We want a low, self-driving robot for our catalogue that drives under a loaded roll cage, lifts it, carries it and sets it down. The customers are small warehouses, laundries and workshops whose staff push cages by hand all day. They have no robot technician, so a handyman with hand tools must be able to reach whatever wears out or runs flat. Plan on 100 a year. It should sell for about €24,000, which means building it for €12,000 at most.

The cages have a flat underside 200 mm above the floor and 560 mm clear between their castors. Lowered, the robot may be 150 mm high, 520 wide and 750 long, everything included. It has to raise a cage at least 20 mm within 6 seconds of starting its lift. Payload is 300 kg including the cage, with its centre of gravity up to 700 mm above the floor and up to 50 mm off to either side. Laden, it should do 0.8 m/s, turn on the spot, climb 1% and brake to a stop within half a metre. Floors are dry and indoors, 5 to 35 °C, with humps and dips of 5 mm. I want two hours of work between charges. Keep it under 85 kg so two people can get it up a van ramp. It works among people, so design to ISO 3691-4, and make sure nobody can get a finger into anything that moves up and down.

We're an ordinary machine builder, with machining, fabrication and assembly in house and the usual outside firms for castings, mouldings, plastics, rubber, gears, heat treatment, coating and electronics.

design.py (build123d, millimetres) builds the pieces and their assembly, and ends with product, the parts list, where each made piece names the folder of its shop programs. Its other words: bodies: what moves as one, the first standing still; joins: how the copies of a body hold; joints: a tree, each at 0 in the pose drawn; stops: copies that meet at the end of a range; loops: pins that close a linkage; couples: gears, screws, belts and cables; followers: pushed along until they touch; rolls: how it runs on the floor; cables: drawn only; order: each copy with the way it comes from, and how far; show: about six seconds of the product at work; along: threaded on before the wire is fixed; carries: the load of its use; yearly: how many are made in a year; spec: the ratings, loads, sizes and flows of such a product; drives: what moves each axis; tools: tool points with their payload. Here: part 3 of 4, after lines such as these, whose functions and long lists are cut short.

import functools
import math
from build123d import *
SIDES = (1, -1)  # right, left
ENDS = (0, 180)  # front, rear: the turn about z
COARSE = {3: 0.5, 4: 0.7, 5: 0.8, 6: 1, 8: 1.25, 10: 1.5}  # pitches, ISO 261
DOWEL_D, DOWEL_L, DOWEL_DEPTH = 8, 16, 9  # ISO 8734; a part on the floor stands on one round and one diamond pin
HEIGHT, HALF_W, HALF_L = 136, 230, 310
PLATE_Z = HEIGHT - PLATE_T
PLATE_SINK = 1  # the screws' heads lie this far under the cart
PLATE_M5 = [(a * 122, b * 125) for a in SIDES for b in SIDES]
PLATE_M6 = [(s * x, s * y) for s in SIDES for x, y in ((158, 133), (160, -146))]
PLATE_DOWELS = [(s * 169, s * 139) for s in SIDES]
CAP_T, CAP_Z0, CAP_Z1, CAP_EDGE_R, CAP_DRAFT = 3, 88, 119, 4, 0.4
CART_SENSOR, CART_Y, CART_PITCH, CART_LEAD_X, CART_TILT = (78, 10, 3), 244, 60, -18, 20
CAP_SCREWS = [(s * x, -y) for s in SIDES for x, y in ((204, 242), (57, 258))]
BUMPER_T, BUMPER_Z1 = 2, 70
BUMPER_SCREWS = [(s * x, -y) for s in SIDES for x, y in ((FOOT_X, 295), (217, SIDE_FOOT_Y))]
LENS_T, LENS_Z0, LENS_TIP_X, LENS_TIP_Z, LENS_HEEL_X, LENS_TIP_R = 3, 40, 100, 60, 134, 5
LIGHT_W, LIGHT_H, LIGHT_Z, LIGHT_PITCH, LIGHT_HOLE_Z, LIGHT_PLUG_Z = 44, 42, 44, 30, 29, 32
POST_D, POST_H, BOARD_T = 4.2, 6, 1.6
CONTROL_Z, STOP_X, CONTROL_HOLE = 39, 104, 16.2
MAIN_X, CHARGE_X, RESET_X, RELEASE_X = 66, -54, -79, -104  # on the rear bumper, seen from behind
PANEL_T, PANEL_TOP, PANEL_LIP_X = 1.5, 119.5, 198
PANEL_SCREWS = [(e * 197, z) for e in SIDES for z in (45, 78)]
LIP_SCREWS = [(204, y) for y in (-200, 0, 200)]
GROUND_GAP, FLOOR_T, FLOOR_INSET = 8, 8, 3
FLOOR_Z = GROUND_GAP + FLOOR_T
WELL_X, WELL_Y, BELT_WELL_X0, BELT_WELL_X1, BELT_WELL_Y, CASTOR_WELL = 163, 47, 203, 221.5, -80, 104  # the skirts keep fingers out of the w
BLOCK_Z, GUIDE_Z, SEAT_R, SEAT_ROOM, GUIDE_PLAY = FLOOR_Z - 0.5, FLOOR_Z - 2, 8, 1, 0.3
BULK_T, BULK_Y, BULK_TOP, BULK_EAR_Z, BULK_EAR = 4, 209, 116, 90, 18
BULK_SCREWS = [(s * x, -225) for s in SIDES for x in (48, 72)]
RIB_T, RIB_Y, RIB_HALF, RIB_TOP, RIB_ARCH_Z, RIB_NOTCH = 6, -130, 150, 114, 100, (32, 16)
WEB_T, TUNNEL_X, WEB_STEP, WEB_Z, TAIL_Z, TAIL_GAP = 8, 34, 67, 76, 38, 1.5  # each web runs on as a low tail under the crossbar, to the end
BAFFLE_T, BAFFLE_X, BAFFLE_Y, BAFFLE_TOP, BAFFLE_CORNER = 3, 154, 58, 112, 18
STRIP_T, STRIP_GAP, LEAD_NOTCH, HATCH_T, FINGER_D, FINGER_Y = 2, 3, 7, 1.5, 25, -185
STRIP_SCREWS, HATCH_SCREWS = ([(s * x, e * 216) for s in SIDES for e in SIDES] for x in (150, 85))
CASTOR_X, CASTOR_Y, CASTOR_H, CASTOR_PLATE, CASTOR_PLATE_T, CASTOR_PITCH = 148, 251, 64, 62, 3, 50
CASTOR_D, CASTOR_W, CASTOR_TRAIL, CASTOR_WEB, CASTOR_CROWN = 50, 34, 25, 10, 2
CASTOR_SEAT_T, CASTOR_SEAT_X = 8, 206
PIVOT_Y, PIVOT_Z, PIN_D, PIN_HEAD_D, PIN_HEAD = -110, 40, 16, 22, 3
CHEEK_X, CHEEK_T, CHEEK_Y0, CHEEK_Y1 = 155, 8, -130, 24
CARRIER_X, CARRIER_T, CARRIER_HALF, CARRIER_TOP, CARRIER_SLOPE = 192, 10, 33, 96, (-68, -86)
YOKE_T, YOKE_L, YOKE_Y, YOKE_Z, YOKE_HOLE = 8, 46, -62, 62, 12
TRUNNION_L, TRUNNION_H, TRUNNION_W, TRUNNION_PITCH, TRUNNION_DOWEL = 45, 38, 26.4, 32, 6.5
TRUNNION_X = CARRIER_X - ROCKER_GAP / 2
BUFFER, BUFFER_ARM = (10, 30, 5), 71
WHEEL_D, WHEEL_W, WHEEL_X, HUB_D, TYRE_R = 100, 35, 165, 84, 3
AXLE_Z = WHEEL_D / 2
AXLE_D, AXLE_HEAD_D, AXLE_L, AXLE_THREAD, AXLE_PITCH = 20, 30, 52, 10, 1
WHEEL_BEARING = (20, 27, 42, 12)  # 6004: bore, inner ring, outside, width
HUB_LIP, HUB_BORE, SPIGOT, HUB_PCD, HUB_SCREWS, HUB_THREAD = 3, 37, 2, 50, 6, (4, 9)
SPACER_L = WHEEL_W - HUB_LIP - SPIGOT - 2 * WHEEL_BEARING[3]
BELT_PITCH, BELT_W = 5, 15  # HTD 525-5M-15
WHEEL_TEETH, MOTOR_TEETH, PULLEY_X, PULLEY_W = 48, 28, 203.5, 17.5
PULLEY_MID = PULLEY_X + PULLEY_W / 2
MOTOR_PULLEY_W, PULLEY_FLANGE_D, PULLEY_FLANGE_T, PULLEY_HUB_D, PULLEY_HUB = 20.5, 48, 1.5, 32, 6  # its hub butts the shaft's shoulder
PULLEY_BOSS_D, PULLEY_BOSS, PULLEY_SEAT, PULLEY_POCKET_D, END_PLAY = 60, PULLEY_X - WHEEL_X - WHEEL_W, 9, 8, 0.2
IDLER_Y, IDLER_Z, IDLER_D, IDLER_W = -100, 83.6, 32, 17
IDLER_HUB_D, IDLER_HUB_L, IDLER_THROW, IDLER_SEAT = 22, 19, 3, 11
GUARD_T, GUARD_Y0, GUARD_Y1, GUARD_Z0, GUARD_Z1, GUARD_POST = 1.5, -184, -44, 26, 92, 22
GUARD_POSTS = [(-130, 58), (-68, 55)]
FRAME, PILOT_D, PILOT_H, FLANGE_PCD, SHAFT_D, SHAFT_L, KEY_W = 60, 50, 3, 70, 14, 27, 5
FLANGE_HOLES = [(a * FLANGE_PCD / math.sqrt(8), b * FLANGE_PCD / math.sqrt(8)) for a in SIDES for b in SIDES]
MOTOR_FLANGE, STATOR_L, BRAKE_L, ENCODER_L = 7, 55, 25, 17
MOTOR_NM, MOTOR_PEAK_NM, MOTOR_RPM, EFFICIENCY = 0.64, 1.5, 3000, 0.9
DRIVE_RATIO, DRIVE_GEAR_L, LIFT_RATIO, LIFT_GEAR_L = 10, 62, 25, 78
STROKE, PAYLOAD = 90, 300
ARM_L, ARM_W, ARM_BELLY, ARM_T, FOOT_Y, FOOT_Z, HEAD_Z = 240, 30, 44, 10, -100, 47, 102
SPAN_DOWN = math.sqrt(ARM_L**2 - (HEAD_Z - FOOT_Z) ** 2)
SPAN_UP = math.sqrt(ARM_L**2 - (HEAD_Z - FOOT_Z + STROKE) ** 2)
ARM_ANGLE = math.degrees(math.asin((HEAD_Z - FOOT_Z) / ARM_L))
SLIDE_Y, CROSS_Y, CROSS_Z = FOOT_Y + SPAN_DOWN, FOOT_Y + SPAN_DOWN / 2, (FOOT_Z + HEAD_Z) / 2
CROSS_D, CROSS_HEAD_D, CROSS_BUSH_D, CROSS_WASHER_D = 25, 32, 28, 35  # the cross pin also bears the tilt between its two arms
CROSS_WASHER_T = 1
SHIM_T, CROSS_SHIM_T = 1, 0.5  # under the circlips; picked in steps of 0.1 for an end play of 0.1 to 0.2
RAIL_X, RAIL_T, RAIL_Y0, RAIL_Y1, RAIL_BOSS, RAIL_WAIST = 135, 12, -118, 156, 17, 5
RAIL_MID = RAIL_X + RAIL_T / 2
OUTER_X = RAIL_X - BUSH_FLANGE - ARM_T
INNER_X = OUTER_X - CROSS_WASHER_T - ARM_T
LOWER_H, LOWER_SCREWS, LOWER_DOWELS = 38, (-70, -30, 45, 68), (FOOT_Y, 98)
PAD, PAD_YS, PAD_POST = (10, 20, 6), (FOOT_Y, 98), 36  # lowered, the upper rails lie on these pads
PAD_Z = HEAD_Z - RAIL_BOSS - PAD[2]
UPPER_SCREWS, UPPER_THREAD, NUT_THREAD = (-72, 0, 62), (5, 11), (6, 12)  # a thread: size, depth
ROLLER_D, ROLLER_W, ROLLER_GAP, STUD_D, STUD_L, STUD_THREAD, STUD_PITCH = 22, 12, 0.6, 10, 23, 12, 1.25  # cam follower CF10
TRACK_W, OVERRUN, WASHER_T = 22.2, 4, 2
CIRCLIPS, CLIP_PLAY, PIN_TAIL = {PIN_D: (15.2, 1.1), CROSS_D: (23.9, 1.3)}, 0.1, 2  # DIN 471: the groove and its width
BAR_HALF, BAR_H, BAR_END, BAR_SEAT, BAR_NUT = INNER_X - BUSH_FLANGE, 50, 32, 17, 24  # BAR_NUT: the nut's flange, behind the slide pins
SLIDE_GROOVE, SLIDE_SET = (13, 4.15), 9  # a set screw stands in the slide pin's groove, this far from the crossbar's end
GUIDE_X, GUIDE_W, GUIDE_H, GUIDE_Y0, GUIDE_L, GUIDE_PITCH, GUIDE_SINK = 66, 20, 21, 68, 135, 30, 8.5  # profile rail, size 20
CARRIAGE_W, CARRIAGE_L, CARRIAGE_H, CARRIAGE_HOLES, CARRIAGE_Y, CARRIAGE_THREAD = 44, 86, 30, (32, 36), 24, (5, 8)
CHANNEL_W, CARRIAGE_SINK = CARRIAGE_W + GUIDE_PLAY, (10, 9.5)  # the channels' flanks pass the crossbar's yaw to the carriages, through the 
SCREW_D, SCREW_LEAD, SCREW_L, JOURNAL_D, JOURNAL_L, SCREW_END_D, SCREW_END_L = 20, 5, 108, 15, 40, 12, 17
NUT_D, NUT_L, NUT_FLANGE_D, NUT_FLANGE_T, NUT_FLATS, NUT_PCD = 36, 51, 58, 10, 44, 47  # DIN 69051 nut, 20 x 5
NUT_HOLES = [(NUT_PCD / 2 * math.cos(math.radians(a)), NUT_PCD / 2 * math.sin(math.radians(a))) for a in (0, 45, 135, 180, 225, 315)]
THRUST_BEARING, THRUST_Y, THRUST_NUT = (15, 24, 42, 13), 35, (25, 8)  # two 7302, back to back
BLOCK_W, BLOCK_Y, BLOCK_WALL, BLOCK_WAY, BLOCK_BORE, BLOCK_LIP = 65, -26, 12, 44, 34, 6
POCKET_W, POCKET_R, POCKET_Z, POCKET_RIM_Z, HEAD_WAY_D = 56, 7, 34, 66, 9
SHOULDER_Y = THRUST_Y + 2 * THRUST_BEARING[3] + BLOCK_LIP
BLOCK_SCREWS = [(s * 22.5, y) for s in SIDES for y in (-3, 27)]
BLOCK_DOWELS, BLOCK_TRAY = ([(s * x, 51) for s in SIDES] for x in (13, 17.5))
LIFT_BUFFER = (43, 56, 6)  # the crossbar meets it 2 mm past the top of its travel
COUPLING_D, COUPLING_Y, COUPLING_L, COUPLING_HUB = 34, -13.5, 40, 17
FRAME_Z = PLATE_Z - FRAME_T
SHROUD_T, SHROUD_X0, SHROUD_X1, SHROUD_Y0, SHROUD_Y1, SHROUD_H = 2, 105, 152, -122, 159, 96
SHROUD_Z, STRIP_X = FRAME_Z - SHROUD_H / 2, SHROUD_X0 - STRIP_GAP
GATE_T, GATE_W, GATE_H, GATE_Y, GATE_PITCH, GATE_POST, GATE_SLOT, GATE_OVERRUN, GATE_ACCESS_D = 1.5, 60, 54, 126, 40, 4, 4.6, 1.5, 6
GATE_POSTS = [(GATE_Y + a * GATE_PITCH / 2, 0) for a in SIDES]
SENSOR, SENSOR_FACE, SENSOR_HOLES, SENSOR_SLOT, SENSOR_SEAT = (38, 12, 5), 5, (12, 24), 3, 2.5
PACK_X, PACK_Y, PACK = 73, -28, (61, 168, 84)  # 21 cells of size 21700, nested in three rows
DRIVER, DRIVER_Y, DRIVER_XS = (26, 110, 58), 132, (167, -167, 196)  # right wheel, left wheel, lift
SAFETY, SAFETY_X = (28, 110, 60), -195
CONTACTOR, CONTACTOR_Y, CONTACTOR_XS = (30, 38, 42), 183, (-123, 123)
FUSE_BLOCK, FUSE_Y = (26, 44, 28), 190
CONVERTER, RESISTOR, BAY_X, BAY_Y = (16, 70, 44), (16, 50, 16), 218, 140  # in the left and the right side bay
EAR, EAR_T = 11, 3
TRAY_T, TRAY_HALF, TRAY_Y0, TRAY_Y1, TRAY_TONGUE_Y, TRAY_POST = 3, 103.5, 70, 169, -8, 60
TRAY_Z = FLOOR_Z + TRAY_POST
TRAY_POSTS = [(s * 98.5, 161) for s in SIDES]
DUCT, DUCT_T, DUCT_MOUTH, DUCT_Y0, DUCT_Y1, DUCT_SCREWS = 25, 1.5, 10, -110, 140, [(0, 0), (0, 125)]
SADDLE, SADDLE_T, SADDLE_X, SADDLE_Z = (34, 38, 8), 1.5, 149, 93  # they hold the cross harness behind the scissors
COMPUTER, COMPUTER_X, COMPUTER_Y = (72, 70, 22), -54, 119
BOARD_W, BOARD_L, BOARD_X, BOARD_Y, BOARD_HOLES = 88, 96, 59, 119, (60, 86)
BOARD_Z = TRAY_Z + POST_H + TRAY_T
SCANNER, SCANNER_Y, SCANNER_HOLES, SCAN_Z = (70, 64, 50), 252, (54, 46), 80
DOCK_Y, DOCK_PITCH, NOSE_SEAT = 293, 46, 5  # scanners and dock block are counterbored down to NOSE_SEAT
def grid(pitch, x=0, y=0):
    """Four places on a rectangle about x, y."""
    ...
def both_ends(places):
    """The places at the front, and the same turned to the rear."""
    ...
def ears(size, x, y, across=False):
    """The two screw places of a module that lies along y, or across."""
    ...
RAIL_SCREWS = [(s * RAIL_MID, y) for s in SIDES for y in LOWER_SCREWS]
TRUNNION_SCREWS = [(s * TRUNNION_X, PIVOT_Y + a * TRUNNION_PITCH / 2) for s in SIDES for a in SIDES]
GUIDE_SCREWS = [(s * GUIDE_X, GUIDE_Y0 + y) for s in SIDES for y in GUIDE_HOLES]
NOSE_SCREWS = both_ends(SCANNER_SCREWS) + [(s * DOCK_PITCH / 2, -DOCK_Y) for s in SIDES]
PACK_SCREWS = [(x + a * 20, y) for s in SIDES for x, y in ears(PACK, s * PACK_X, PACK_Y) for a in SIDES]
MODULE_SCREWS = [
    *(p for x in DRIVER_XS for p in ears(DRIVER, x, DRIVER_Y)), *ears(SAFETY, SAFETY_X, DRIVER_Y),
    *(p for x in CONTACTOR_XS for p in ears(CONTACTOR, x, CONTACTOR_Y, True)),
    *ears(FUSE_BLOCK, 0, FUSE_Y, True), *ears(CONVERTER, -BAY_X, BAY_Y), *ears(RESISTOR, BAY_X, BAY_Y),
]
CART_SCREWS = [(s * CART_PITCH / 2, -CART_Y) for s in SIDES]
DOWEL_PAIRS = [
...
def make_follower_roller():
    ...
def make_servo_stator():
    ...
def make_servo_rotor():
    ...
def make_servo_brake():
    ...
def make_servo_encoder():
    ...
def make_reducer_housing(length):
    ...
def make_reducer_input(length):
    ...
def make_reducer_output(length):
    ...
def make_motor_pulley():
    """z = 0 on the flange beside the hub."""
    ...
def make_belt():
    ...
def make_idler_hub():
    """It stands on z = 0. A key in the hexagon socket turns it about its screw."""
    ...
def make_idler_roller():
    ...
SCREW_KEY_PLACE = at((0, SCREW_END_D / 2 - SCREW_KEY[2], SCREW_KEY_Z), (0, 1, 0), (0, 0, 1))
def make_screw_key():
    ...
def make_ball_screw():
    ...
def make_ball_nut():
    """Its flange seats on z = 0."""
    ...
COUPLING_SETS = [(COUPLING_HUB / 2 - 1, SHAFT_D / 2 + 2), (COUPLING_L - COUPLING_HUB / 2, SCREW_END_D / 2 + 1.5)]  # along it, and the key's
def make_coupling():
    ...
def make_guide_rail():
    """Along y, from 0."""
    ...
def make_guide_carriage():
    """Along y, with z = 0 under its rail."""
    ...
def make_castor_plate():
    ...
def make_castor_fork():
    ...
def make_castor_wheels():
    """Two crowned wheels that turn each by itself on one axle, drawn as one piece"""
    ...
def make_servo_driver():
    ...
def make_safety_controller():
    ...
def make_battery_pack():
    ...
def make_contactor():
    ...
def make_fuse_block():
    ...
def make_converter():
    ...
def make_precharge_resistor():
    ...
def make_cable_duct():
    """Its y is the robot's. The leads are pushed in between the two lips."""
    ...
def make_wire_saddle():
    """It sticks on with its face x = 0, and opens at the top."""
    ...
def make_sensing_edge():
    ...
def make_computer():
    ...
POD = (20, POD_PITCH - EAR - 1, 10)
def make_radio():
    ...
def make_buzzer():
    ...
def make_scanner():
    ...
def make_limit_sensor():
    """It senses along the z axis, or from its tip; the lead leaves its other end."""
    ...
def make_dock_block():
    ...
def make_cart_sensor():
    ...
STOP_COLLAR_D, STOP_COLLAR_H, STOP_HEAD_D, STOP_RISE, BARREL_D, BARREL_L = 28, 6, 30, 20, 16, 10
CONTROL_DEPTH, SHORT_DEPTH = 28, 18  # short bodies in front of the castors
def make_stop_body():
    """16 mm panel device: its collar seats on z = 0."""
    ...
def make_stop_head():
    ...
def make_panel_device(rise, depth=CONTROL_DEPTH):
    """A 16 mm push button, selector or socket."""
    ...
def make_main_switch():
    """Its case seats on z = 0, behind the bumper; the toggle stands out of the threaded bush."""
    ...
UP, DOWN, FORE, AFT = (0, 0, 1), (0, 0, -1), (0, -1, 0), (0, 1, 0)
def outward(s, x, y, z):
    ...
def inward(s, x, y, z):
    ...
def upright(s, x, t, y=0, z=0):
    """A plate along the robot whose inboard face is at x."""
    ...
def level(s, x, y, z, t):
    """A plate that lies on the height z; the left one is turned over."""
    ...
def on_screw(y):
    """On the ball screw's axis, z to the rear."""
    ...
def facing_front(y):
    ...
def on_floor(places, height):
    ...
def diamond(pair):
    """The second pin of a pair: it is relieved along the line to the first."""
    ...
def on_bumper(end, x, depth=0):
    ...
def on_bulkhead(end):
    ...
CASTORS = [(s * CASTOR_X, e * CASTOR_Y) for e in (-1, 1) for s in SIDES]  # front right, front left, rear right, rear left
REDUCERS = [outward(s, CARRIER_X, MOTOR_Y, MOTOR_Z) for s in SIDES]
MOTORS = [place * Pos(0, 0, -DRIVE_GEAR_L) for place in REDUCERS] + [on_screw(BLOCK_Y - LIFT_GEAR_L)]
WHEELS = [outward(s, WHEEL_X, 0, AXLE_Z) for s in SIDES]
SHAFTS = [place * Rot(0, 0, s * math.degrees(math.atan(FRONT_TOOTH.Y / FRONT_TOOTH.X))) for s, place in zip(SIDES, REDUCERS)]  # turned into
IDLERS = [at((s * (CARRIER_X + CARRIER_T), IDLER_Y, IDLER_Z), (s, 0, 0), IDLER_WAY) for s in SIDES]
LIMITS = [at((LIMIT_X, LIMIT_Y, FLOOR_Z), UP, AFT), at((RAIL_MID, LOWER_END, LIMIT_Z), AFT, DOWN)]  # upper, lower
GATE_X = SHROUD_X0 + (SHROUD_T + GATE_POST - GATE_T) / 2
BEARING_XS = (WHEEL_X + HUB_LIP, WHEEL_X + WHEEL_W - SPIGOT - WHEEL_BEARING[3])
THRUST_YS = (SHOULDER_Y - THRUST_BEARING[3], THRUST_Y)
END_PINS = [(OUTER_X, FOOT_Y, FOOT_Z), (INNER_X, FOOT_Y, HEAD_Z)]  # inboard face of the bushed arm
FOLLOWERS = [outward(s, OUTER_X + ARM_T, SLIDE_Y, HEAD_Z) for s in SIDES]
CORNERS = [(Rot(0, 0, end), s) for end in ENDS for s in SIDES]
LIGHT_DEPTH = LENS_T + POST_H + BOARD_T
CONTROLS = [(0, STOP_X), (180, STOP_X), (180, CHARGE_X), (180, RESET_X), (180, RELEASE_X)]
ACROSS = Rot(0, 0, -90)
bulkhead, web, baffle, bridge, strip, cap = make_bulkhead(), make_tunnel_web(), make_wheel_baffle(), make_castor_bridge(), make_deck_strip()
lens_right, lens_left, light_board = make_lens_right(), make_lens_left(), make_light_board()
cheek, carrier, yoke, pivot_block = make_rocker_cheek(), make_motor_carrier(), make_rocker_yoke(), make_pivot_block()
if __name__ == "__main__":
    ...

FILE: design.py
    castor_seat, idler_hub, idler_roller = make_castor_seat(), make_idler_hub(), make_idler_roller()
    shroud, shroud_wall, gate, gate_post = make_shroud(), make_shroud_wall(), make_shroud_gate(), make_ring(3, POST_D, GATE_POST)
    rocker_pin, axle, collar, spacer, hub, tyre, guard = make_rocker_pin(), make_axle(), make_axle_collar(), make_bearing_spacer(), make_wheel_hub(), make_tyre(), make_belt_guard()
    lower_rail, upper_rail, outer_arm, inner_arm = make_lower_rail(), make_upper_rail(), make_outer_arm(), make_inner_arm()
    foot_pin, cross_pin, head_pin, slide_pin, pin_spacer = make_foot_pin(), make_cross_pin(), make_head_pin(), make_slide_pin(), make_pin_spacer()
    stator, rotor, brake, encoder = make_servo_stator(), make_servo_rotor(), make_servo_brake(), make_servo_encoder()
    gear_case, gear_in, gear_out = make_reducer_housing(DRIVE_GEAR_L), make_reducer_input(DRIVE_GEAR_L), make_reducer_output(DRIVE_GEAR_L)
    motor_pulley, wheel_pulley, belt, bush, circlip = make_motor_pulley(), make_wheel_pulley(), make_belt(), make_bush(), make_circlip(PIN_D)
    cross_bush, cross_circlip = make_ring(CROSS_D, CROSS_BUSH_D, ARM_T), make_circlip(CROSS_D)
    cross_washer, cross_shim = make_ring(CROSS_D, CROSS_WASHER_D, CROSS_WASHER_T), make_ring(CROSS_D, CROSS_WASHER_D, CROSS_SHIM_T)
    guide_rail, carriage, pad, diamond_pin, saddle = make_guide_rail(), make_guide_carriage(), make_pad(PAD), make_diamond_pin(), make_wire_saddle()
    wheel_inner, wheel_outer = make_bearing_inner(WHEEL_BEARING), make_bearing_outer(WHEEL_BEARING)
    thrust_inner, thrust_outer = make_bearing_inner(THRUST_BEARING), make_bearing_outer(THRUST_BEARING)
    castor_plate, castor_fork, castor_wheels = make_castor_plate(), make_castor_fork(), make_castor_wheels()
    stud, roller, stud_nut, axle_nut = make_follower_stud(), make_follower_roller(), make_nylon_nut(STUD_D, 16, 8.4, 3), make_lock_nut(AXLE_D, 32, 6)
    stud_washer, small_clinch, large_clinch = make_ring(10.5, 20, WASHER_T), make_clinch_nut(3), make_clinch_nut(4)
    shim, dowel, buffer, grommet = make_ring(PIN_D, PIN_HEAD_D, SHIM_T), make_disc(DOWEL_D, DOWEL_L), make_pad(BUFFER), make_grommet()
    guard_post, tray_post, board_post, light_post = make_standoff(3, 5.5, GUARD_POST, 6), make_standoff(5, 8, TRAY_POST, 5), make_standoff(3, 5.5, POST_H, TRAY_T), make_ring(3, POST_D, POST_H)
    driver, pack, contactor, scanner, sensor = make_servo_driver(), make_battery_pack(), make_contactor(), make_scanner(), make_limit_sensor()
    lid, cart_sensor, stop_body, stop_head, control_nut = make_nose_lid(), make_cart_sensor(), make_stop_body(), make_stop_head(), make_hex_nut(BARREL_D, 19, 3)
    assembly = Compound(children=[
        Pos(0, 0, GROUND_GAP) * make_floor(),  # Floor-1
        at((0, RIB_Y + RIB_T, FLOOR_Z), FORE, (1, 0, 0)) * make_cross_rib(),  # Cross rib-1
        *[upright(s, TUNNEL_X, WEB_T, 0, FLOOR_Z) * web for s in SIDES],  # Tunnel web
        *[at((s * BAFFLE_X, BAFFLE_Y + BAFFLE_T * (s > 0), FLOOR_Z), (0, -s, 0), (s, 0, 0)) * baffle for s in SIDES],  # Wheel baffle
        *[Pos(s * CASTOR_X, CASTOR_Y, CASTOR_H) * bridge for s in SIDES],  # Castor bridge
        *[Rot(0, 0, end) * bulkhead for end in ENDS],  # Bulkhead

        *[place * make_cap_screw(4, 10) for place in on_floor(both_ends(BULK_SCREWS), BULK_T)],  # Bulkhead screw
        *[Rot(0, 0, end) * place * grommet for end in ENDS for place in GROMMET_PLACES],  # Grommet
        *[at((s * SADDLE_X, BULK_Y - BULK_T, SADDLE_Z), (-1, 0, 0), FORE) * saddle for s in SIDES],  # Wire saddle
        *[Pos(x, y, z) * dowel for (x, y), z in [*((pair[0], GROUND_GAP) for pair in DOWEL_PAIRS), *((place, FRAME_Z) for place in PLATE_DOWELS)]],  # Dowel
        *[diamond(pair) * diamond_pin for pair in DOWEL_PAIRS],  # Diamond pin
        *[Pos(s * x, PIVOT_Y + y, FLOOR_Z) * buffer for s in SIDES for x, y in ((WELL_X - BUFFER[0] / 2, BUFFER_ARM), (CARRIER_X + CARRIER_T / 2, -BUFFER_ARM))],  # Rocker buffer
        *[level(s, 0, 0, BULK_TOP, STRIP_T) * strip for s in SIDES],  # Deck strip
        *[Pos(x, y, BULK_TOP + STRIP_T) * make_button_screw(4, 8) for x, y in STRIP_SCREWS],  # Strip screw
        Pos(0, 0, BULK_TOP) * make_hatch(),  # Hatch-1
        *[Pos(x, y, BULK_TOP + HATCH_T) * make_button_screw(4, 6) for x, y in HATCH_SCREWS],  # Hatch screw
        Pos(0, 0, 0) * make_side_panel_right(),  # Right side panel-1
        Pos(0, 0, 0) * make_side_panel_left(),  # Left side panel-1
        *[outward(s, HALF_W, y, z) * make_button_screw(4, 6) for s in SIDES for y, z in PANEL_SCREWS],  # Panel screw
        *[Pos(s * x, y, PANEL_TOP) * make_button_screw(3, 5) for s in SIDES for x, y in LIP_SCREWS],  # Lip screw
        *[Rot(0, 0, end) * cap for end in ENDS],  # End cap
        *[Pos(x, y, CAP_Z1) * make_button_screw(3, 6) for x, y in both_ends(CAP_SCREWS)],  # Cap screw
        Pos(0, 0, 0) * make_front_bumper(),  # Front bumper-1
        Rot(0, 0, 180) * make_rear_bumper(),  # Rear bumper-1
        *[Rot(0, 0, end) * Pos(0, 0, BUMPER_Z1 - BUMPER_T) * lid for end in ENDS],  # Nose lid
        *[place * make_button_screw(4, 8) for place in on_floor(both_ends(BUMPER_SCREWS), BUMPER_T)],  # Bumper screw
        *[Rot(0, 0, end) * lens_right for end in ENDS],  # Right lens
        *[Rot(0, 0, end) * lens_left for end in ENDS],  # Left lens
        *[turn * place * make_button_screw(3, 8) for turn, s in CORNERS for place in lens_screws(s, 0)],  # Lens screw
        *[turn * place * Rot(180, 0, 0) * small_clinch for turn, s in CORNERS for place in lens_screws(s, LENS_T + BUMPER_T)],  # Lens nut
        *[turn * place * Rot(180, 0, 0) * light_post for turn, s in CORNERS for place in light_posts(s, LENS_T)],  # Light post
        *[turn * corner_plane(s, LIGHT_Z, LIGHT_DEPTH).location * light_board for turn, s in CORNERS],  # Light board
        *[turn * place * Rot(180, 0, 0) * make_button_screw(3, 6) for turn, s in CORNERS for place in light_posts(s, LIGHT_DEPTH)],  # Light screw
        *[on_bumper(end, STOP_X) * stop_body for end in ENDS],  # Stop button body
        *[on_bumper(end, STOP_X) * stop_head for end in ENDS],  # Stop button head
        on_bumper(180, MAIN_X, BUMPER_T) * make_main_switch(),  # Main switch-1
        on_bumper(180, RELEASE_X) * make_panel_device(10, SHORT_DEPTH),  # Release switch-1
        on_bumper(180, RESET_X) * make_panel_device(3),  # Reset button-1
        on_bumper(180, CHARGE_X) * make_panel_device(1),  # Charge socket-1
        *[place * Rot(0, 0, 30) * control_nut for place in [*(on_bumper(end, x, BUMPER_T + 3) for end, x in CONTROLS), on_bumper(180, MAIN_X)]],  # Panel nut
        *[upright(s, CHEEK_X, CHEEK_T) * cheek for s in SIDES],  # Rocker cheek
        *[upright(s, CARRIER_X, CARRIER_T) * carrier for s in SIDES],  # Motor carrier
        *[Pos(s * TRUNNION_X, YOKE_Y, YOKE_Z) * place * yoke for s in SIDES for place in (Pos(), Pos(0, YOKE_T, YOKE_T) * Rot(90, 0, 0))],  # Rocker yoke
        *[level(s, CASTOR_X, -CASTOR_Y, CASTOR_H, CASTOR_SEAT_T) * castor_seat for s in SIDES],  # Castor seat
        *[outward(s, TRUNNION_X, PIVOT_Y, PIVOT_Z) * pivot_block for s in SIDES],  # Pivot block
        *[way(s, TRUNNION_X + a * TRUNNION_W / 2, PIVOT_Y, PIVOT_Z) * bush for s in SIDES for way, a in ((outward, 1), (inward, -1))],  # Pivot bush
        *[inward(s, CARRIER_X + CARRIER_T, PIVOT_Y, PIVOT_Z) * rocker_pin for s in SIDES],  # Rocker pin
        *[place * make_cap_screw(6, 45) for place in on_floor(TRUNNION_SCREWS, TRUNNION_H)],  # Pivot block screw
        *[outward(s, CHEEK_X, 0, AXLE_Z) * axle for s in SIDES],  # Axle
        *[outward(s, CHEEK_X + CHEEK_T, 0, AXLE_Z) * collar for s in SIDES],  # Axle collar
        *[outward(s, x, 0, AXLE_Z) * wheel_inner for s in SIDES for x in BEARING_XS],  # Wheel bearing inner ring
        *[outward(s, x, 0, AXLE_Z) * wheel_outer for s in SIDES for x in BEARING_XS],  # Wheel bearing outer ring
        *[outward(s, BEARING_XS[1] - SPACER_L, 0, AXLE_Z) * spacer for s in SIDES],  # Bearing spacer
        *[outward(s, WHEEL_X + WHEEL_W - SPIGOT, 0, AXLE_Z) * axle_nut for s in SIDES],  # Axle nut
        *[place * hub for place in WHEELS],  # Wheel hub
        *[place * tyre for place in WHEELS],  # Tyre
        *[place * Pos(0, 0, PULLEY_X - WHEEL_X) * wheel_pulley for place in WHEELS],  # Wheel pulley
        *[place * Pos(0, 0, PULLEY_X + PULLEY_SEAT - WHEEL_X) * hole * make_cap_screw(4, 20) for place in WHEELS for hole in PolarLocations(HUB_PCD / 2, HUB_SCREWS)],  # Hub screw
        *[upright(s, PULLEY_MID - BELT_W / 2, BELT_W, 0, AXLE_Z) * belt for s in SIDES],  # Belt
        *[place * idler_hub for place in IDLERS],  # Tension roller hub
        *[outward(s, PULLEY_MID - IDLER_W / 2, IDLER_Y, IDLER_Z) * idler_roller for s in SIDES],  # Tension roller
        *[place * Pos(IDLER_THROW, 0, IDLER_SEAT) * make_cap_screw(6, 20) for place in IDLERS],  # Tension roller screw
        *[place * Pos(0, 0, PILOT_H + 1 + PULLEY_HUB) * motor_pulley for place in SHAFTS],  # Motor pulley
        *[place * at((0, SHAFT_D / 2 + 10, PULLEY_MID - CARRIER_X), (0, 1, 0)) * make_set_screw(4, 8) for place in SHAFTS],  # Pulley set screw
        *[place * gear_case for place in REDUCERS],  # Drive reducer housing
        *[place * gear_in for place in REDUCERS],  # Drive reducer input
        *[place * gear_out for place in SHAFTS],  # Drive reducer output
        *[place * Pos(x, y, CARRIER_T) * make_sunk_screw(5, 18) for place in REDUCERS for x, y in FLANGE_HOLES],  # Drive reducer screw
        *[place * stator for place in MOTORS[:2]],  # Servo stator
        *[place * rotor for place in MOTORS[:2]],  # Servo rotor
        *[place * brake for place in MOTORS[:2]],  # Servo brake
        *[place * encoder for place in MOTORS[:2]],  # Servo encoder
        MOTORS[2] * stator,  # Lift servo stator-1
        MOTORS[2] * rotor,  # Lift servo rotor-1
        MOTORS[2] * brake,  # Lift servo brake-1
        MOTORS[2] * encoder,  # Lift servo encoder-1
        *[place * at((x, y, -MOTOR_FLANGE), DOWN) * make_cap_screw(4, 16) for place in MOTORS for x, y in FLANGE_HOLES],  # Servo screw
        *[outward(s, CARRIER_X + CARRIER_T, y, z) * guard_post for s in SIDES for y, z in GUARD_POSTS],  # Guard post
        *[upright(s, CARRIER_X + CARRIER_T + GUARD_POST, GUARD_T) * guard for s in SIDES],  # Belt guard
        *[outward(s, CARRIER_X + CARRIER_T + GUARD_POST + GUARD_T, y, z) * make_button_screw(3, 6) for s in SIDES for y, z in GUARD_POSTS],  # Guard screw
        *[Pos(x, y, CASTOR_H) * castor_plate for x, y in CASTORS],  # Castor plate
        *[Pos(x, y, CASTOR_H) * castor_fork for x, y in CASTORS],  # Castor fork
        *[outward(1, x, y + CASTOR_TRAIL, CASTOR_D / 2) * castor_wheels for x, y in CASTORS],  # Castor wheels
        *[at((*p, CASTOR_H - CASTOR_PLATE_T), DOWN) * make_button_screw(5, 8) for x, y in CASTORS for p in grid((CASTOR_PITCH, CASTOR_PITCH), x, y)],  # Castor screw
        *[upright(s, RAIL_X, RAIL_T, FOOT_Y, FOOT_Z) * lower_rail for s in SIDES],  # Lower rail
        *[upright(s, RAIL_X, RAIL_T, FOOT_Y, HEAD_Z) * Pos(0, 0, RAIL_T) * Rot(180, 0, 0) * upper_rail for s in SIDES],  # Upper rail
        *[place * make_cap_screw(6, 45) for place in on_floor(RAIL_SCREWS, LOWER_H)],  # Lower rail screw
        *[Pos(s * RAIL_MID, y, PAD_Z) * pad for s in SIDES for y in PAD_YS],  # Landing pad
        *[upright(s, OUTER_X, ARM_T, FOOT_Y, FOOT_Z) * Rot(0, 0, ARM_ANGLE) * outer_arm for s in SIDES],  # Outer arm
        *[upright(s, INNER_X, ARM_T, FOOT_Y, HEAD_Z) * Rot(0, 0, -ARM_ANGLE) * inner_arm for s in SIDES],  # Inner arm
        *[place * bush for s in SIDES for place in [*(outward(s, x + ARM_T, y, z) for x, y, z in END_PINS), inward(s, INNER_X, SLIDE_Y, FOOT_Z)]],  # Arm bush
        *[outward(s, INNER_X, CROSS_Y, CROSS_Z) * cross_bush for s in SIDES],  # Cross bush
        *[inward(s, x, CROSS_Y, CROSS_Z) * cross_washer for s in SIDES for x in (OUTER_X, INNER_X)],  # Cross washer
        *[inward(s, RAIL_X + RAIL_T, FOOT_Y, FOOT_Z) * foot_pin for s in SIDES],  # Foot pin
        *[inward(s, OUTER_X + ARM_T, CROSS_Y, CROSS_Z) * cross_pin for s in SIDES],  # Cross pin
        *[inward(s, RAIL_X + RAIL_T, FOOT_Y, HEAD_Z) * head_pin for s in SIDES],  # Head pin
        *[inward(s, SLIDE_HEAD_X, SLIDE_Y, FOOT_Z) * slide_pin for s in SIDES],  # Slide pin
        *[Pos(s * (BAR_HALF - SLIDE_SET), SLIDE_Y, FOOT_Z + SLIDE_GROOVE[0] / 2 + 8) * make_set_screw(4, 8) for s in SIDES],  # Slide pin screw
        *[outward(s, OUTER_X, FOOT_Y, HEAD_Z) * pin_spacer for s in SIDES],  # Pin spacer
        *[inward(s, x, y, z) * shim for s in SIDES for x, y, z in END_PINS],  # Shim
        *[inward(s, x - SHIM_T - CLIP_PLAY, y, z) * circlip for s in SIDES for x, y, z in END_PINS],  # Circlip
        *[inward(s, INNER_X - CROSS_WASHER_T, CROSS_Y, CROSS_Z) * cross_shim for s in SIDES],  # Cross shim
        *[inward(s, INNER_X - CROSS_WASHER_T - CROSS_SHIM_T - CLIP_PLAY, CROSS_Y, CROSS_Z) * cross_circlip for s in SIDES],  # Cross circlip
        *[place * stud for place in FOLLOWERS],  # Follower stud
        *[place * Pos(0, 0, ROLLER_GAP) * roller for place in FOLLOWERS],  # Follower roller
        *[inward(s, OUTER_X, SLIDE_Y, HEAD_Z) * stud_washer for s in SIDES],  # Follower washer
        *[inward(s, OUTER_X - WASHER_T, SLIDE_Y, HEAD_Z) * stud_nut for s in SIDES],  # Follower nut
        on_screw(SLIDE_Y) * make_crossbar(),  # Crossbar-1
        on_screw(SHOULDER_Y) * make_ball_screw(),  # Ball screw-1
        on_screw(SHOULDER_Y) * SCREW_KEY_PLACE * make_screw_key(),  # Screw key-1
        on_screw(SLIDE_Y + BAR_NUT) * make_ball_nut(),  # Ball nut-1
        *[on_screw(SLIDE_Y + BAR_NUT + NUT_FLANGE_T) * Pos(x, y) * make_cap_screw(6, 20) for x, y in NUT_HOLES],  # Ball nut screw
        *[Pos(s * GUIDE_X, GUIDE_Y0, GUIDE_Z) * guide_rail for s in SIDES],  # Guide rail
        *[Pos(x, y, GUIDE_Z + GUIDE_H - GUIDE_SINK) * make_cap_screw(5, 18) for x, y in GUIDE_SCREWS],  # Guide rail screw
        *[Pos(s * GUIDE_X, SLIDE_Y + CARRIAGE_Y, GUIDE_Z) * carriage for s in SIDES],  # Guide carriage
        *[on_screw(SLIDE_Y) * place * Pos(0, 0, -CARRIAGE_SINK[1]) * make_cap_screw(5, 25) for place in CARRIAGE_SCREWS],  # Carriage screw
        on_screw(BLOCK_Y) * make_bearing_block(),  # Bearing block-1
        *[place * make_cap_screw(6, 25) for place in on_floor(BLOCK_SCREWS, POCKET_Z - FLOOR_Z)],  # Bearing block screw
        on_screw(SHOULDER_Y) * make_ring(*LIFT_BUFFER),  # Lift buffer-1
        *[on_screw(y) * thrust_inner for y in THRUST_YS],  # Thrust bearing inner ring
        *[on_screw(y) * thrust_outer for y in THRUST_YS],  # Thrust bearing outer ring
        facing_front(THRUST_Y) * make_lock_nut(JOURNAL_D, *THRUST_NUT),  # Thrust nut-1
        on_screw(COUPLING_Y) * make_coupling(),  # Coupling-1
        *[Pos(0, COUPLING_Y + along, FOOT_Z + top + 8) * make_set_screw(4, 8) for along, top in COUPLING_SETS],  # Coupling set screw
        on_screw(BLOCK_Y) * make_reducer_housing(LIFT_GEAR_L),  # Lift reducer housing-1
        on_screw(BLOCK_Y) * make_reducer_input(LIFT_GEAR_L),  # Lift reducer input-1
        on_screw(BLOCK_Y) * make_reducer_output(LIFT_GEAR_L),  # Lift reducer output-1
        *[on_screw(BLOCK_Y + BLOCK_WALL) * Pos(x, y) * make_cap_screw(5, 20) for x, y in FLANGE_HOLES],  # Lift reducer screw
        Pos(0, 0, FRAME_Z) * make_lift_frame(),  # Lift frame-1
        *[at((s * SHROUD_X1, 0, SHROUD_Z), (s, 0, 0), AFT) * shroud for s in SIDES],  # Shroud
        *[upright(s, SHROUD_X0, SHROUD_T, 0, SHROUD_Z) * shroud_wall for s in SIDES],  # Shroud wall
        *[upright(s, GATE_X, GATE_T, 0, SHROUD_Z) * gate for s in SIDES],  # Shroud gate
        *[outward(s, SHROUD_X0, y, SHROUD_Z) * gate_post for s in SIDES for y, _ in GATE_POSTS],  # Gate post
        *[outward(s, SHROUD_X0 + GATE_POST, y, SHROUD_Z) * make_flanged_screw(3, GATE_POST) for s in SIDES for y, _ in GATE_POSTS],  # Gate screw
        *[Pos(s * RAIL_MID, y, PLATE_Z) * make_sunk_screw(5, 14) for s in SIDES for y in UPPER_SCREWS],  # Upper rail screw
        Pos(0, 0, PLATE_Z) * make_top_plate(),  # Top plate-1
        Pos(0, 0, PLATE_Z) * make_sensing_edge(),  # Sensing edge-1
        *[Pos(x, y, HEIGHT - PLATE_SINK) * make_sunk_screw(5, 16) for x, y in PLATE_M5],  # Small plate screw
        *[Pos(x, y, HEIGHT - PLATE_SINK) * make_sunk_screw(6, 16) for x, y in PLATE_M6],  # Large plate screw
        *[Rot(0, 0, end) * Pos(0, -CART_Y, BULK_TOP) * cart_sensor for end in ENDS],  # Cart sensor
        *[Pos(x, y, BULK_TOP + CART_SENSOR[2]) * make_sunk_screw(3, 8) for x, y in both_ends(CART_SCREWS)],  # Cart sensor screw
        LIMITS[0] * sensor,  # Upper limit sensor-1
        LIMITS[1] * sensor,  # Lower limit sensor-1
        *[place * Pos(x, 0, SENSOR_SEAT) * make_button_screw(4, 8) for place in LIMITS for x in SENSOR_HOLES],  # Limit sensor screw
        *[Pos(s * PACK_X, PACK_Y, FLOOR_Z) * pack for s in SIDES],  # Battery pack
        *[Pos(x, DRIVER_Y, FLOOR_Z) * driver for x in DRIVER_XS],  # Servo driver
        Pos(SAFETY_X, DRIVER_Y, FLOOR_Z) * make_safety_controller(),  # Safety controller-1
        *[Pos(x, CONTACTOR_Y, FLOOR_Z) * ACROSS * contactor for x in CONTACTOR_XS],  # Contactor
        Pos(0, FUSE_Y, FLOOR_Z) * ACROSS * make_fuse_block(),  # Fuse block-1
        Pos(-BAY_X, BAY_Y, FLOOR_Z) * make_converter(),  # Converter-1
        Pos(BAY_X, BAY_Y, FLOOR_Z) * make_precharge_resistor(),  # Precharge resistor-1
        *[place * make_cap_screw(4, 10) for place in on_floor(PACK_SCREWS + MODULE_SCREWS, EAR_T)],  # Module screw
        *[Pos(x, y, FLOOR_Z) * ACROSS * tray_post for x, y in TRAY_POSTS],  # Tray post
        Pos(0, 0, TRAY_Z) * make_tray(),  # Tray-1
        *[Pos(x, y, TRAY_Z + TRAY_T) * make_button_screw(4, 10) for x, y in BLOCK_TRAY],  # Tray front screw
        *[Pos(x, y, TRAY_Z + TRAY_T) * make_button_screw(5, 10) for x, y in TRAY_POSTS],  # Tray rear screw
        Pos(0, 0, TRAY_Z + TRAY_T) * make_cable_duct(),  # Cable duct-1
        *[Pos(x, y, TRAY_Z + TRAY_T + DUCT_T) * make_button_screw(3, 5) for x, y in DUCT_SCREWS],  # Duct screw
        Pos(COMPUTER_X, COMPUTER_Y, TRAY_Z + TRAY_T) * make_computer(),  # Computer-1
        *[Pos(x, y, TRAY_Z + TRAY_T + EAR_T) * make_button_screw(4, 8) for x, y in ears(COMPUTER, COMPUTER_X, COMPUTER_Y)],  # Computer screw
        *[at((x, y, TRAY_Z), DOWN) * large_clinch for x, y in ears(COMPUTER, COMPUTER_X, COMPUTER_Y)],  # Computer nut
        *[Pos(x, y, TRAY_Z + TRAY_T) * board_post for x, y in grid(BOARD_HOLES, BOARD_X, BOARD_Y)],  # Board post
        Pos(BOARD_X, BOARD_Y, BOARD_Z) * make_interface_board(),  # Interface board-1
        *[Pos(x, y, BOARD_Z + BOARD_T) * make_button_screw(3, 5) for x, y in grid(BOARD_HOLES, BOARD_X, BOARD_Y)],  # Board screw
        on_bulkhead(0) * make_buzzer(),  # Buzzer-1
        on_bulkhead(180) * make_radio(),  # Radio-1
        *[on_bulkhead(end) * Pos(x, y, EAR_T) * make_button_screw(4, 8) for end in ENDS for x, y in ears(POD, 0, 0)],  # Pod screw
        *[Rot(0, 0, end) * Pos(0, -SCANNER_Y, FLOOR_Z) * scanner for end in ENDS],  # Scanner
        *[place * make_cap_screw(4, 10) for place in on_floor(NOSE_SCREWS, NOSE_SEAT)],  # Nose screw
        Pos(0, -DOCK_Y, FLOOR_Z) * make_dock_block(),  # Dock block-1
    ])


def made(folder, material, finish, **more):
    return {"folder": folder, "material": material, "finish": finish, **more}


def unit(name, material, finish, grams, *threads, **more):
    return {"bought": name, "material": material, "finish": finish, "grams": grams, **({"threads": list(threads)} if threads else {}), **more}


def thread(male, d, start, end, pitch=None):
    return {"male": male, "d": d, "pitch": pitch or COARSE[d], "from": list(start), "to": list(end)}


def along_z(male, d, z0, z1, pitch=None, x=0, y=0):
    return thread(male, d, (x, y, z0), (x, y, z1), pitch)


def reducer(name, length, grams, prefix):
    holes = [along_z(False, 5, 0, -10, x=x, y=y) for x, y in FLANGE_HOLES] + [along_z(False, 4, -length, 12 - length, x=x, y=y) for x, y in FLANGE_HOLES]
    return {
        f"{prefix} reducer housing": unit(name, "steel", "grey steel", 0.6 * grams, *holes),
        f"{prefix} reducer input": unit(name, "steel", "bright steel", 0.1 * grams),
        f"{prefix} reducer output": unit(name, "steel", "bright steel", 0.3 * grams),
    }


def servo(prefix, brake_nm):
    name = f"brushless servo motor 24 V 200 W 3000 rpm, 60 mm frame, with spring-applied brake of {brake_nm} N m and multi-turn absolute encoder"
    return {
        f"{prefix} stator": unit(name, "aluminium", "black paint", 640),
        f"{prefix} rotor": unit(name, "steel", "bright steel", 220),
        f"{prefix} brake": unit(name, "steel", "dark grey paint", 330),
        f"{prefix} encoder": unit(name, "PA6-GF30", "black plastic", 60),
    }


def standoff(d, length, stud):
    return unit(f"hexagon standoff M{d} x {length}, male and female", "steel", "zinc steel", round(0.018 * d * d * length, 1), along_z(True, d, 0, -stud), along_z(False, d, length, length - min(3 * d, length - 1)))


def copies(name, count=1, group=0):
    """The names of count copies; group 0 is the first lot (right, or front), group 1 the next."""
    return [f"{name}-{group * count + k + 1}" for k in range(count)]


def each(k, *names):
    return [f"{name}-{k + 1}" for name in names]


def put(names, way=None, travel=40):
    return {"put": [names] if isinstance(names, str) else names, **({"from": list(way), "travel": travel} if way else {})}


S235, S355, WEAR, PIN_STEEL = "mild steel S235", "structural steel S355", "wear steel 450 HB", "alloy steel 42CrMo4"
BALL_SCREW = "ball screw and nut 20 x 5, thread 108 long, 15.2 kN dynamic and 38 kN static, with wipers"
CASTOR = "low twin-wheel swivel castor 50, trail 25, two free-running crowned polyurethane wheels, 150 kg"
FOLLOWER = "cam follower CF10, 22 x 12, stud 10 x 23 with M10 x 1.25, sealed, 6.8 kN static"
IDLER = "smooth belt tension roller 32 x 17 on an eccentric hub, throw 3, for an M6 screw, two sealed ball bearings"
STOP = "short-body mushroom stop switch with yellow bezel, M16, head 30, 2 NC, 30 V 2 A"
BUSH = unit("flanged composite bush 16 x 18 x 10, flange 24", "mild steel strip with sintered bronze and PTFE lining", "tin-plated steel", 5.5)
BARREL = along_z(True, BARREL_D, -BARREL_L, -0.5, 1)

pieces = {
    "Floor": made("floor", S355, "black paint"),
    "Cross rib": made("cross_rib", S355, "black paint"),
    "Tunnel web": made("tunnel_web", S355, "black paint"),
    "Wheel baffle": made("wheel_baffle", S355, "black paint"),
    "Castor bridge": made("castor_bridge", S355, "black paint"),
    "Bulkhead": made("bulkhead", S235, "black paint"),
    "Deck strip": made("deck_strip", S355, "black paint"),
    "Hatch": made("hatch", "steel DC01", "black paint"),
    "Tray": made("tray", "aluminium 5052-H32", "aluminium"),
    "Right side panel": made("side_panel_right", "steel DC01", "#ecece6 paint"),
    "Left side panel": made("side_panel_left", "steel DC01", "#ecece6 paint"),

    "End cap": made("end_cap", "ABS", "#48484b paint"),
    "Front bumper": made("front_bumper", "steel DC01", "black paint"),
    "Rear bumper": made("rear_bumper", "steel DC01", "black paint"),
    "Nose lid": made("nose_lid", "steel DC01", "black paint"),
    "Right lens": made("lens_right", "acrylic", "#8ff5cf plastic"),
    "Left lens": made("lens_left", "acrylic", "#8ff5cf plastic"),
    "Top plate": made("top_plate", "aluminium 6061-T6", "#2a2a2c paint"),
    "Rocker cheek": made("rocker_cheek", S355, "black paint"),
    "Motor carrier": made("motor_carrier", S355, "black paint"),
    "Rocker yoke": made("rocker_yoke", S355, "black paint"),
    "Castor seat": made("castor_seat", S355, "black paint"),
    "Pivot block": made("pivot_block", "steel C45", "blackened steel"),
    "Rocker pin": made("rocker_pin", PIN_STEEL, "ground steel"),
    "Axle": made("axle", PIN_STEEL, "bright steel", threads=[along_z(True, AXLE_D, AXLE_L - AXLE_THREAD, AXLE_L, AXLE_PITCH)]),
    "Axle collar": made("axle_collar", "steel C45", "blackened steel"),
    "Bearing spacer": made("bearing_spacer", "steel C45", "blackened steel"),
    "Wheel hub": made("wheel_hub", "steel C45", "phosphated steel"),
    "Wheel pulley": made("wheel_pulley", "aluminium 6061-T6", "anodised aluminium"),
    "Tyre": made("tyre", "TPU", "#e0661c rubber"),
    "Belt guard": made("belt_guard", "steel DC01", "black paint"),
    "Lower rail": made("lower_rail", WEAR, "blackened steel"),
    "Upper rail": made("upper_rail", WEAR, "blackened steel"),
    "Outer arm": made("outer_arm", WEAR, "blackened steel"),
    "Inner arm": made("inner_arm", WEAR, "blackened steel"),
    "Foot pin": made("foot_pin", PIN_STEEL, "ground steel"),
    "Cross pin": made("cross_pin", PIN_STEEL, "ground steel"),
    "Head pin": made("head_pin", PIN_STEEL, "ground steel"),
    "Slide pin": made("slide_pin", PIN_STEEL, "ground steel"),
    "Pin spacer": made("pin_spacer", "steel C45", "blackened steel"),
    "Crossbar": made("crossbar", "steel C45", "blackened steel"),
    "Bearing block": made("bearing_block", "steel C45", "blackened steel"),
    "Lift frame": made("lift_frame", S355, "black paint"),
    "Shroud": made("shroud", "steel DC01", "black paint"),
    "Shroud wall": made("shroud_wall", "steel DC01", "black paint"),
    "Shroud gate": made("shroud_gate", "stainless steel 304", "stainless steel"),
    "Light board": made("light_board", "FR4", "black plastic"),
    "Interface board": made("interface_board", "FR4", "green plastic"),
    **servo("Servo", 0.4),  # the wheels': a stronger brake could tip a tall load when the power fails
    **servo("Lift servo", 1.3),
    **reducer("planetary reducer 60 mm, 10:1, 15 N m, two output bearings and lip seal", DRIVE_GEAR_L, 900, "Drive"),
    **reducer("planetary reducer 60 mm, 25:1, 35 N m, two output bearings and lip seal", LIFT_GEAR_L, 1150, "Lift"),
    "Motor pulley": unit("timing pulley HTD 5M, 28 teeth, 15 mm belt, 17.5 between its flanges, hub 32 x 6, bore 14, keyway", "steel", "blackened steel", 230, thread(False, 4, (0, 9, MOTOR_PULLEY_W / 2), (0, 19, MOTOR_PULLEY_W / 2))),
    "Belt": unit("high-power timing belt, round-tooth 5 mm, 15 wide, endless, 525 long, 105 teeth, 610 N working pull", "rubber", "black rubber", 28, flexible=True),
    "Tension roller hub": unit(IDLER, "steel", "zinc steel", 48),
    "Tension roller": unit(IDLER, "steel", "bright steel", 50),
    "Wheel bearing inner ring": {"bought": "BEARING 6004"},
    "Wheel bearing outer ring": {"bought": "BEARING 6004"},
    "Thrust bearing inner ring": unit("angular contact ball bearing 7302, 15 x 42 x 13, sealed", "bearing steel 100Cr6", "ground steel", 28),
    "Thrust bearing outer ring": unit("angular contact ball bearing 7302, 15 x 42 x 13, sealed", "bearing steel 100Cr6", "ground steel", 52),
    "Axle nut": unit("self-locking bearing nut KM4, M20 x 1", "steel", "blackened steel", 20, along_z(False, AXLE_D, 0, 6, AXLE_PITCH)),
    "Thrust nut": unit("precision lock nut for ball screws M15 x 1, 25 x 8, 50 kN static", "steel", "blackened steel", 18, along_z(False, JOURNAL_D, 0, THRUST_NUT[1], 1)),
    "Ball screw": unit(BALL_SCREW, "bearing steel", "bright steel", 335, along_z(True, SCREW_D, 0, SCREW_L, SCREW_LEAD), along_z(True, JOURNAL_D, -JOURNAL_L, THRUST_NUT[1] + 2 - JOURNAL_L, 1)),
    "Ball nut": unit(BALL_SCREW, "bearing steel", "grey steel", 338, along_z(False, SCREW_D, NUT_FLANGE_T - NUT_L, NUT_FLANGE_T, SCREW_LEAD)),
    "Coupling": unit("jaw coupling 34 x 40, bores 14 and 12 with keyways, 20 N m", "steel", "grey steel", 190, *(thread(False, 4, (0, top, z), (0, COUPLING_D / 2, z)) for z, top in COUPLING_SETS)),
    "Guide rail": unit("profile rail for roller carriages, size 20, 135 long, holes on 30", "bearing steel", "ground steel", 340),
    "Guide carriage": unit("roller carriage size 20, low, 46.7 kN static, 460 N m in yaw, with seals", "bearing steel", "grey steel", 320, *(along_z(False, CARRIAGE_THREAD[0], CARRIAGE_H, CARRIAGE_H - CARRIAGE_THREAD[1], x=x, y=y) for x, y in grid(CARRIAGE_HOLES))),
    "Follower stud": unit(FOLLOWER, "bearing steel", "blackened steel", 24, along_z(True, STUD_D, STUD_THREAD - STUD_L, -STUD_L, STUD_PITCH)),
    "Follower roller": unit(FOLLOWER, "bearing steel", "ground steel", 21),
    "Follower washer": {"bought": "ISO7089 M10"},
    "Follower nut": {"bought": "ISO10511 M10x1.25"},
    "Lens nut": {"bought": "CLINCH M3"},
    "Computer nut": {"bought": "CLINCH M4"},
    "Pivot bush": BUSH,
    "Arm bush": BUSH,
    "Cross bush": unit("plain composite bush 25 x 28 x 10", "mild steel strip with sintered bronze and PTFE lining", "tin-plated steel", 9.5),
    "Cross washer": unit("bronze thrust washer 25 x 35 x 1", "phosphor bronze", "bronze", 4),
    "Cross shim": unit("shim ring 25 x 35 x 0.5, steel, DIN 988", "steel strip, cold rolled", "bright steel", 1.85),
    "Cross circlip": unit("shaft circlip DIN 471 25 x 1.2, groove 23.9 x 1.3", "spring steel", "blackened steel", 1.9, flexible=True),
    "Shim": unit("shim ring DIN 988 16 x 22 x 1", "spring steel", "bright steel", 1.4),
    "Circlip": unit("shaft circlip DIN 471 16 x 1, groove 15.2 x 1.1", "spring steel", "blackened steel", 0.7, flexible=True),
    "Dowel": unit("hardened dowel pin 8 m6 x 16, steel, ISO 8734", "hardened steel, 60 HRC", "ground steel", 6.3),
    "Diamond pin": unit("hardened locating pin 8 m6 x 16 with diamond head", "hardened steel, 60 HRC", "ground steel", 5.2),
    "Rocker buffer": unit("self-adhesive polyurethane pad 30 x 10 x 5, 95 Shore A", "polyurethane rubber", "black rubber", 1.8),
    "Landing pad": unit("self-adhesive polyurethane pad 20 x 10 x 6, 95 Shore A", "polyurethane rubber", "black rubber", 1.4),
    "Lift buffer": unit("self-adhesive polyurethane buffer ring 43 x 56 x 6, 95 Shore A", "polyurethane rubber", "black rubber", 7),
    "Cable duct": unit("open wiring duct 25 x 25 with retaining lips, 250 long", "PVC", "grey plastic", 40),
    "Wire saddle": unit("self-adhesive wire saddle 34 x 38", "pa66", "black plastic", 2),
    "Grommet": unit("nylon snap bushing for a 20 mm hole, bore 17, 4 mm panel", "pa66", "black plastic", 1, flexible=True),
    "Screw key": unit("parallel key DIN6885 A 4 x 4 x 14", "steel C45", "bright steel", 1.7),
    "Castor plate": unit(CASTOR, "steel", "zinc steel", 130),
    "Castor fork": unit(CASTOR, "steel", "zinc steel", 170),
    "Castor wheels": unit(CASTOR, "polyurethane on steel", "dark grey plastic", 190),
    "Guard post": standoff(3, GUARD_POST, 6),
    "Tray post": standoff(5, TRAY_POST, 5),
    "Board post": standoff(3, POST_H, TRAY_T),
    "Light post": {"bought": "STANDOFF M3x6", "finish": "blackened steel"},
    "Gate post": {"bought": "STANDOFF M3x4"},
    "Gate screw": unit("flanged button head screw ISO 7380-2, M3 x 4", "steel", "zinc steel", 0.5, along_z(True, 3, 0, -GATE_POST)),
    "Stop button body": unit(STOP, "pa6", "yellow plastic", 11, BARREL),
    "Stop button head": unit(STOP, "pa6", "#e03a34 plastic", 6),
    "Main switch": unit("two-pole toggle circuit breaker 32 V DC, 2 x 30 A, with M16 bush", "PA6-GF30", "black plastic", 130, along_z(True, BARREL_D, 0.5, BARREL_L, 1)),
    "Release switch": unit("short-body key selector switch 16 mm, three positions, sprung to the middle, 30 V 3 A", "zinc", "chrome", 22, BARREL),
    "Reset button": unit("push button 16 mm, 1 NO, 30 V 2 A", "pa6", "blue plastic", 9, BARREL),
    "Charge socket": unit("panel socket GX16, 2 poles, 10 A", "zinc", "chrome", 12, BARREL),
    "Panel nut": unit("hex lock nut M16x1, 19 across flats", "brass", "nickel", 3, along_z(False, BARREL_D, 0, 3, 1)),
    "Cart sensor": unit("time-of-flight sensor strip 24 V, 200 mm range", "ABS", "#55555a plastic", 6),
    "Upper limit sensor": unit("flat inductive sensor with slots, 24 V, sensing on its face, 2 mm range, normally closed", "ABS", "yellow plastic", 6),
    "Lower limit sensor": unit("flat inductive sensor with slots, 24 V, sensing at its tip, 2 mm range, flush, normally closed", "ABS", "yellow plastic", 6),
    "Sensing edge": unit("self-adhesive safety ribbon switch 10 x 3, made up as a frame, with end resistor, 24 V, trips at 25 N", "rubber", "black rubber", 65),
    "Battery pack": unit("lithium-ion battery pack 25.2 V 13.5 Ah, 30 A, with fuse, protection board and thermistor", "aluminium case", "#24508c paint", 1900),
    "Servo driver": unit("servo driver 24 V, 12 A rated, 30 A peak, with separate logic supply, safe torque off, safe brake output, quick stop, jog, brake release and limit inputs, encoder output, dynamic brake, chopper and CAN", "aluminium", "dark grey paint", 260),
    "Safety controller": unit("two-channel safety controller 24 V, 16 inputs, 3 encoder inputs, 20 safe outputs of 0.5 A, 4 test outputs and CAN", "PC", "yellow plastic", 250),
    "Contactor": unit("DC contactor 60 A, coil 24 V 0.2 A, with mirror contact", "PA6-GF30", "black plastic", 130),
    "Precharge resistor": unit("aluminium-housed resistor 22 ohm 25 W", "aluminium", "aluminium", 30),
    "Fuse block": unit("fuse block 32 V with negative bar and self-resetting breakers: 40 A drive, 10 A charge with diode, 7.5 A logic", "PA6-GF30", "#7a1f1a plastic", 90),
    "Converter": unit("DC converter 18 to 36 V in, 24 V 5 A out", "aluminium", "aluminium", 120),
    "Computer": unit("fanless navigation computer 24 V 12 W, with gyroscope, CAN, RS-232 and Ethernet", "aluminium", "grey paint", 220),
    "Radio": unit("wireless LAN module 5 V 2 W, with built-in aerial", "ABS", "black plastic", 25),
    "Buzzer": unit("buzzer 24 V 30 mA", "ABS", "black plastic", 15),
    "Scanner": unit("safety laser scanner 24 V 5 W, 190 degrees, four switched field sets, two OSSD outputs and Ethernet", "aluminium and PC", "black plastic", 450),
    "Dock block": unit("charging contact block, 2 poles, 30 V 15 A", "PA6-GF30", "black plastic", 18),
    # All screws but those of hatch, covers and boards go in with medium threadlocker.
    # The large plate screws have 5 mm of thread in the lift frame, which strips only above their own proof load.
    **{name: {"bought": size} for name, size in {
        "Limit sensor screw": "ISO7380 M4x8", "Cart sensor screw": "ISO10642 M3x8", "Upper rail screw": "ISO10642 M5x14", "Large plate screw": "ISO10642 M6x16",
        "Bulkhead screw": "ISO4762 M4x10", "Nose screw": "ISO4762 M4x10", "Guide rail screw": "ISO4762 M5x18", "Carriage screw": "ISO4762 M5x25",
        "Pivot block screw": "ISO4762 M6x45", "Lower rail screw": "ISO4762 M6x45", "Bearing block screw": "ISO4762 M6x25", "Tension roller screw": "ISO4762 M6x20",
        "Bumper screw": "ISO7380 M4x8", "Duct screw": "ISO7380 M3x5", "Slide pin screw": "ISO4026 M4x8",
        "Strip screw": "ISO7380 M4x8", "Hatch screw": "ISO7380 M4x6", "Computer screw": "ISO7380 M4x8", "Pod screw": "ISO7380 M4x8", "Panel screw": "ISO7380 M4x6",
        "Lens screw": "ISO7380 M3x8", "Light screw": "ISO7380 M3x6", "Guard screw": "ISO7380 M3x6", "Board screw": "ISO7380 M3x5",
        "Drive reducer screw": "ISO10642 M5x18", "Castor screw": "ISO7380 M5x8", "Tray front screw": "ISO7380 M4x10", "Tray rear screw": "ISO7380 M5x10",
        "Hub screw": "ISO4762 M4x20", "Servo screw": "ISO4762 M4x16", "Ball nut screw": "ISO4762 M6x20",
        "Lift reducer screw": "ISO4762 M5x20", "Module screw": "ISO4762 M4x10", "Pulley set screw": "ISO4026 M4x8", "Coupling set screw": "ISO4026 M4x8",
    }.items()},
    **{name: {"bought": size, "finish": "stainless steel"} for name, size in {"Small plate screw": "ISO10642 M5x16", "Cap screw": "ISO7380 M3x6", "Lip screw": "ISO7380 M3x5"}.items()},
}

SERVO_PARTS = ("Servo stator", "Servo brake", "Servo encoder")
FLOOR_DOWELS = copies("Dowel", len(DOWEL_PAIRS)) + copies("Diamond pin", len(DOWEL_PAIRS))
PLATE_PINS = copies("Dowel", len(DOWEL_PAIRS) + len(PLATE_DOWELS))[len(DOWEL_PAIRS):]
bodies = {
    "frame": ["Floor-1"],
    "plate": ["Top plate-1", "Sensing edge-1", "Lift frame-1", *PLATE_PINS, *copies("Upper rail", 2), *copies("Upper rail screw", 6), *copies("Small plate screw", 4), *copies("Large plate screw", 4),
              *copies("Head pin", 2), *copies("Pin spacer", 2), "Shim-2", "Shim-4", "Circlip-2", "Circlip-4",
              *copies("Shroud", 2), *copies("Shroud wall", 2), *copies("Gate post", 4), *copies("Gate screw", 4)],
    "crossbar": ["Crossbar-1", "Ball nut-1", *copies("Ball nut screw", 6), *copies("Slide pin", 2), *copies("Slide pin screw", 2), *copies("Guide carriage", 2), *copies("Carriage screw", 8)],
    "lift screw": ["Ball screw-1", "Screw key-1", *copies("Thrust bearing inner ring", 2), "Thrust nut-1", "Coupling-1", *copies("Coupling set screw", 2), "Lift reducer output-1"],
    "lift rotor": ["Lift servo rotor-1", "Lift reducer input-1"],
}


def hinge(name, on, point, axis=(1, 0, 0), **more):
    return {"name": name, "type": "hinge", "on": on, "moves": name, "at": list(point), "axis": list(axis), **more}


joints = [
    # The plate has no slideway: the scissors guide it on this straight line
    {"name": "lift", "type": "slide", "on": "frame", "moves": "plate", "at": [0, 0, HEIGHT], "axis": list(UP), "range": [0, STROKE]},
    {"name": "crossbar", "type": "slide", "on": "frame", "moves": "crossbar", "at": [0, SLIDE_Y, FOOT_Z], "axis": list(AFT)},
    hinge("lift screw", "frame", (0, THRUST_Y + THRUST_BEARING[3], FOOT_Z), AFT),
    hinge("lift rotor", "frame", (0, BLOCK_Y - LIFT_GEAR_L, FOOT_Z), AFT),
]
couples = [
    {"follows": "lift screw", "drive": "crossbar", "ratio": -360 / SCREW_LEAD, "between": ["Ball screw-1", "Ball nut-1"], "unit": True},
    {"follows": "lift rotor", "drive": "lift screw", "ratio": LIFT_RATIO, "between": ["Lift reducer input-1", "Lift reducer output-1"], "unit": True},
]
# The lift is weakest at the bottom, where the arms lie flattest; its speed is the mean over the stroke. Its driver holds the peak to 1.2 times the rated current,
# which is 19.5 kN in the screw and 17 N m in the coupling, and trips on overload. Going down it only brakes, and it creeps, with the buzzer sounding, where the plate closes on the deck.
LIFT_FORCE = LIFT_RATIO * EFFICIENCY**2 * math.tau * 1000 / SCREW_LEAD * math.tan(math.radians(ARM_ANGLE))
LIFT_SPEED = MOTOR_RPM / LIFT_RATIO / 60 * SCREW_LEAD * STROKE / (SPAN_DOWN - SPAN_UP)
WHEEL_RATIO = DRIVE_RATIO * WHEEL_TEETH / MOTOR_TEETH
drives = [{"joint": "lift", "by": ["Lift servo stator-1", "Lift servo rotor-1"], "rated": round(MOTOR_NM * LIFT_FORCE, -2), "peak": round(1.2 * MOTOR_NM * LIFT_FORCE, -2), "speed": round(LIFT_SPEED), "brake": True}]
joins = [
    *([name, "Floor-1", "weld"] for name in ["Cross rib-1", *copies("Wheel baffle", 2), *copies("Castor bridge", 2)]),  # MIG fillet welds of 3 mm; the rib's all along its front, and at its rear outboard of the batteries
    *([name, "Floor-1", "weld"] for name in copies("Tunnel web", 2)),  # their tabs are plug-welded from below, as batteries and lift leave no room for a fillet; the tails have one outboard
    *([name, "Cross rib-1", "weld"] for name in copies("Tunnel web", 2)),
    *([name, "Floor-1", "press"] for name in FLOOR_DOWELS),
    *([name, "Top plate-1", "press"] for name in PLATE_PINS),
    *([f"Nose lid-{k + 1}", f"{end} bumper-1", "weld"] for k, end in enumerate(("Front", "Rear"))),  # TIG stitches
    *([name, "Floor-1", "glue"] for name in copies("Rocker buffer", 4)),
    *([name, "Bulkhead-2", "glue"] for name in copies("Wire saddle", 2)),
    ["Lift buffer-1", "Bearing block-1", "glue"],
    ["Sensing edge-1", "Top plate-1", "glue"],
    *([name, f"{end} bumper-1", "press"] for k, end in enumerate(("Front", "Rear")) for name in copies("Light post", 4, k) + copies("Lens nut", 4, k)),
    *([name, f"Bulkhead-{k + 1}", "snap"] for k in range(2) for name in copies("Grommet", 4, k)),
    *([name, "Tray-1", "press"] for name in copies("Computer nut", 2)),
]
loops, stops, followers, wheels = [], [], [], []
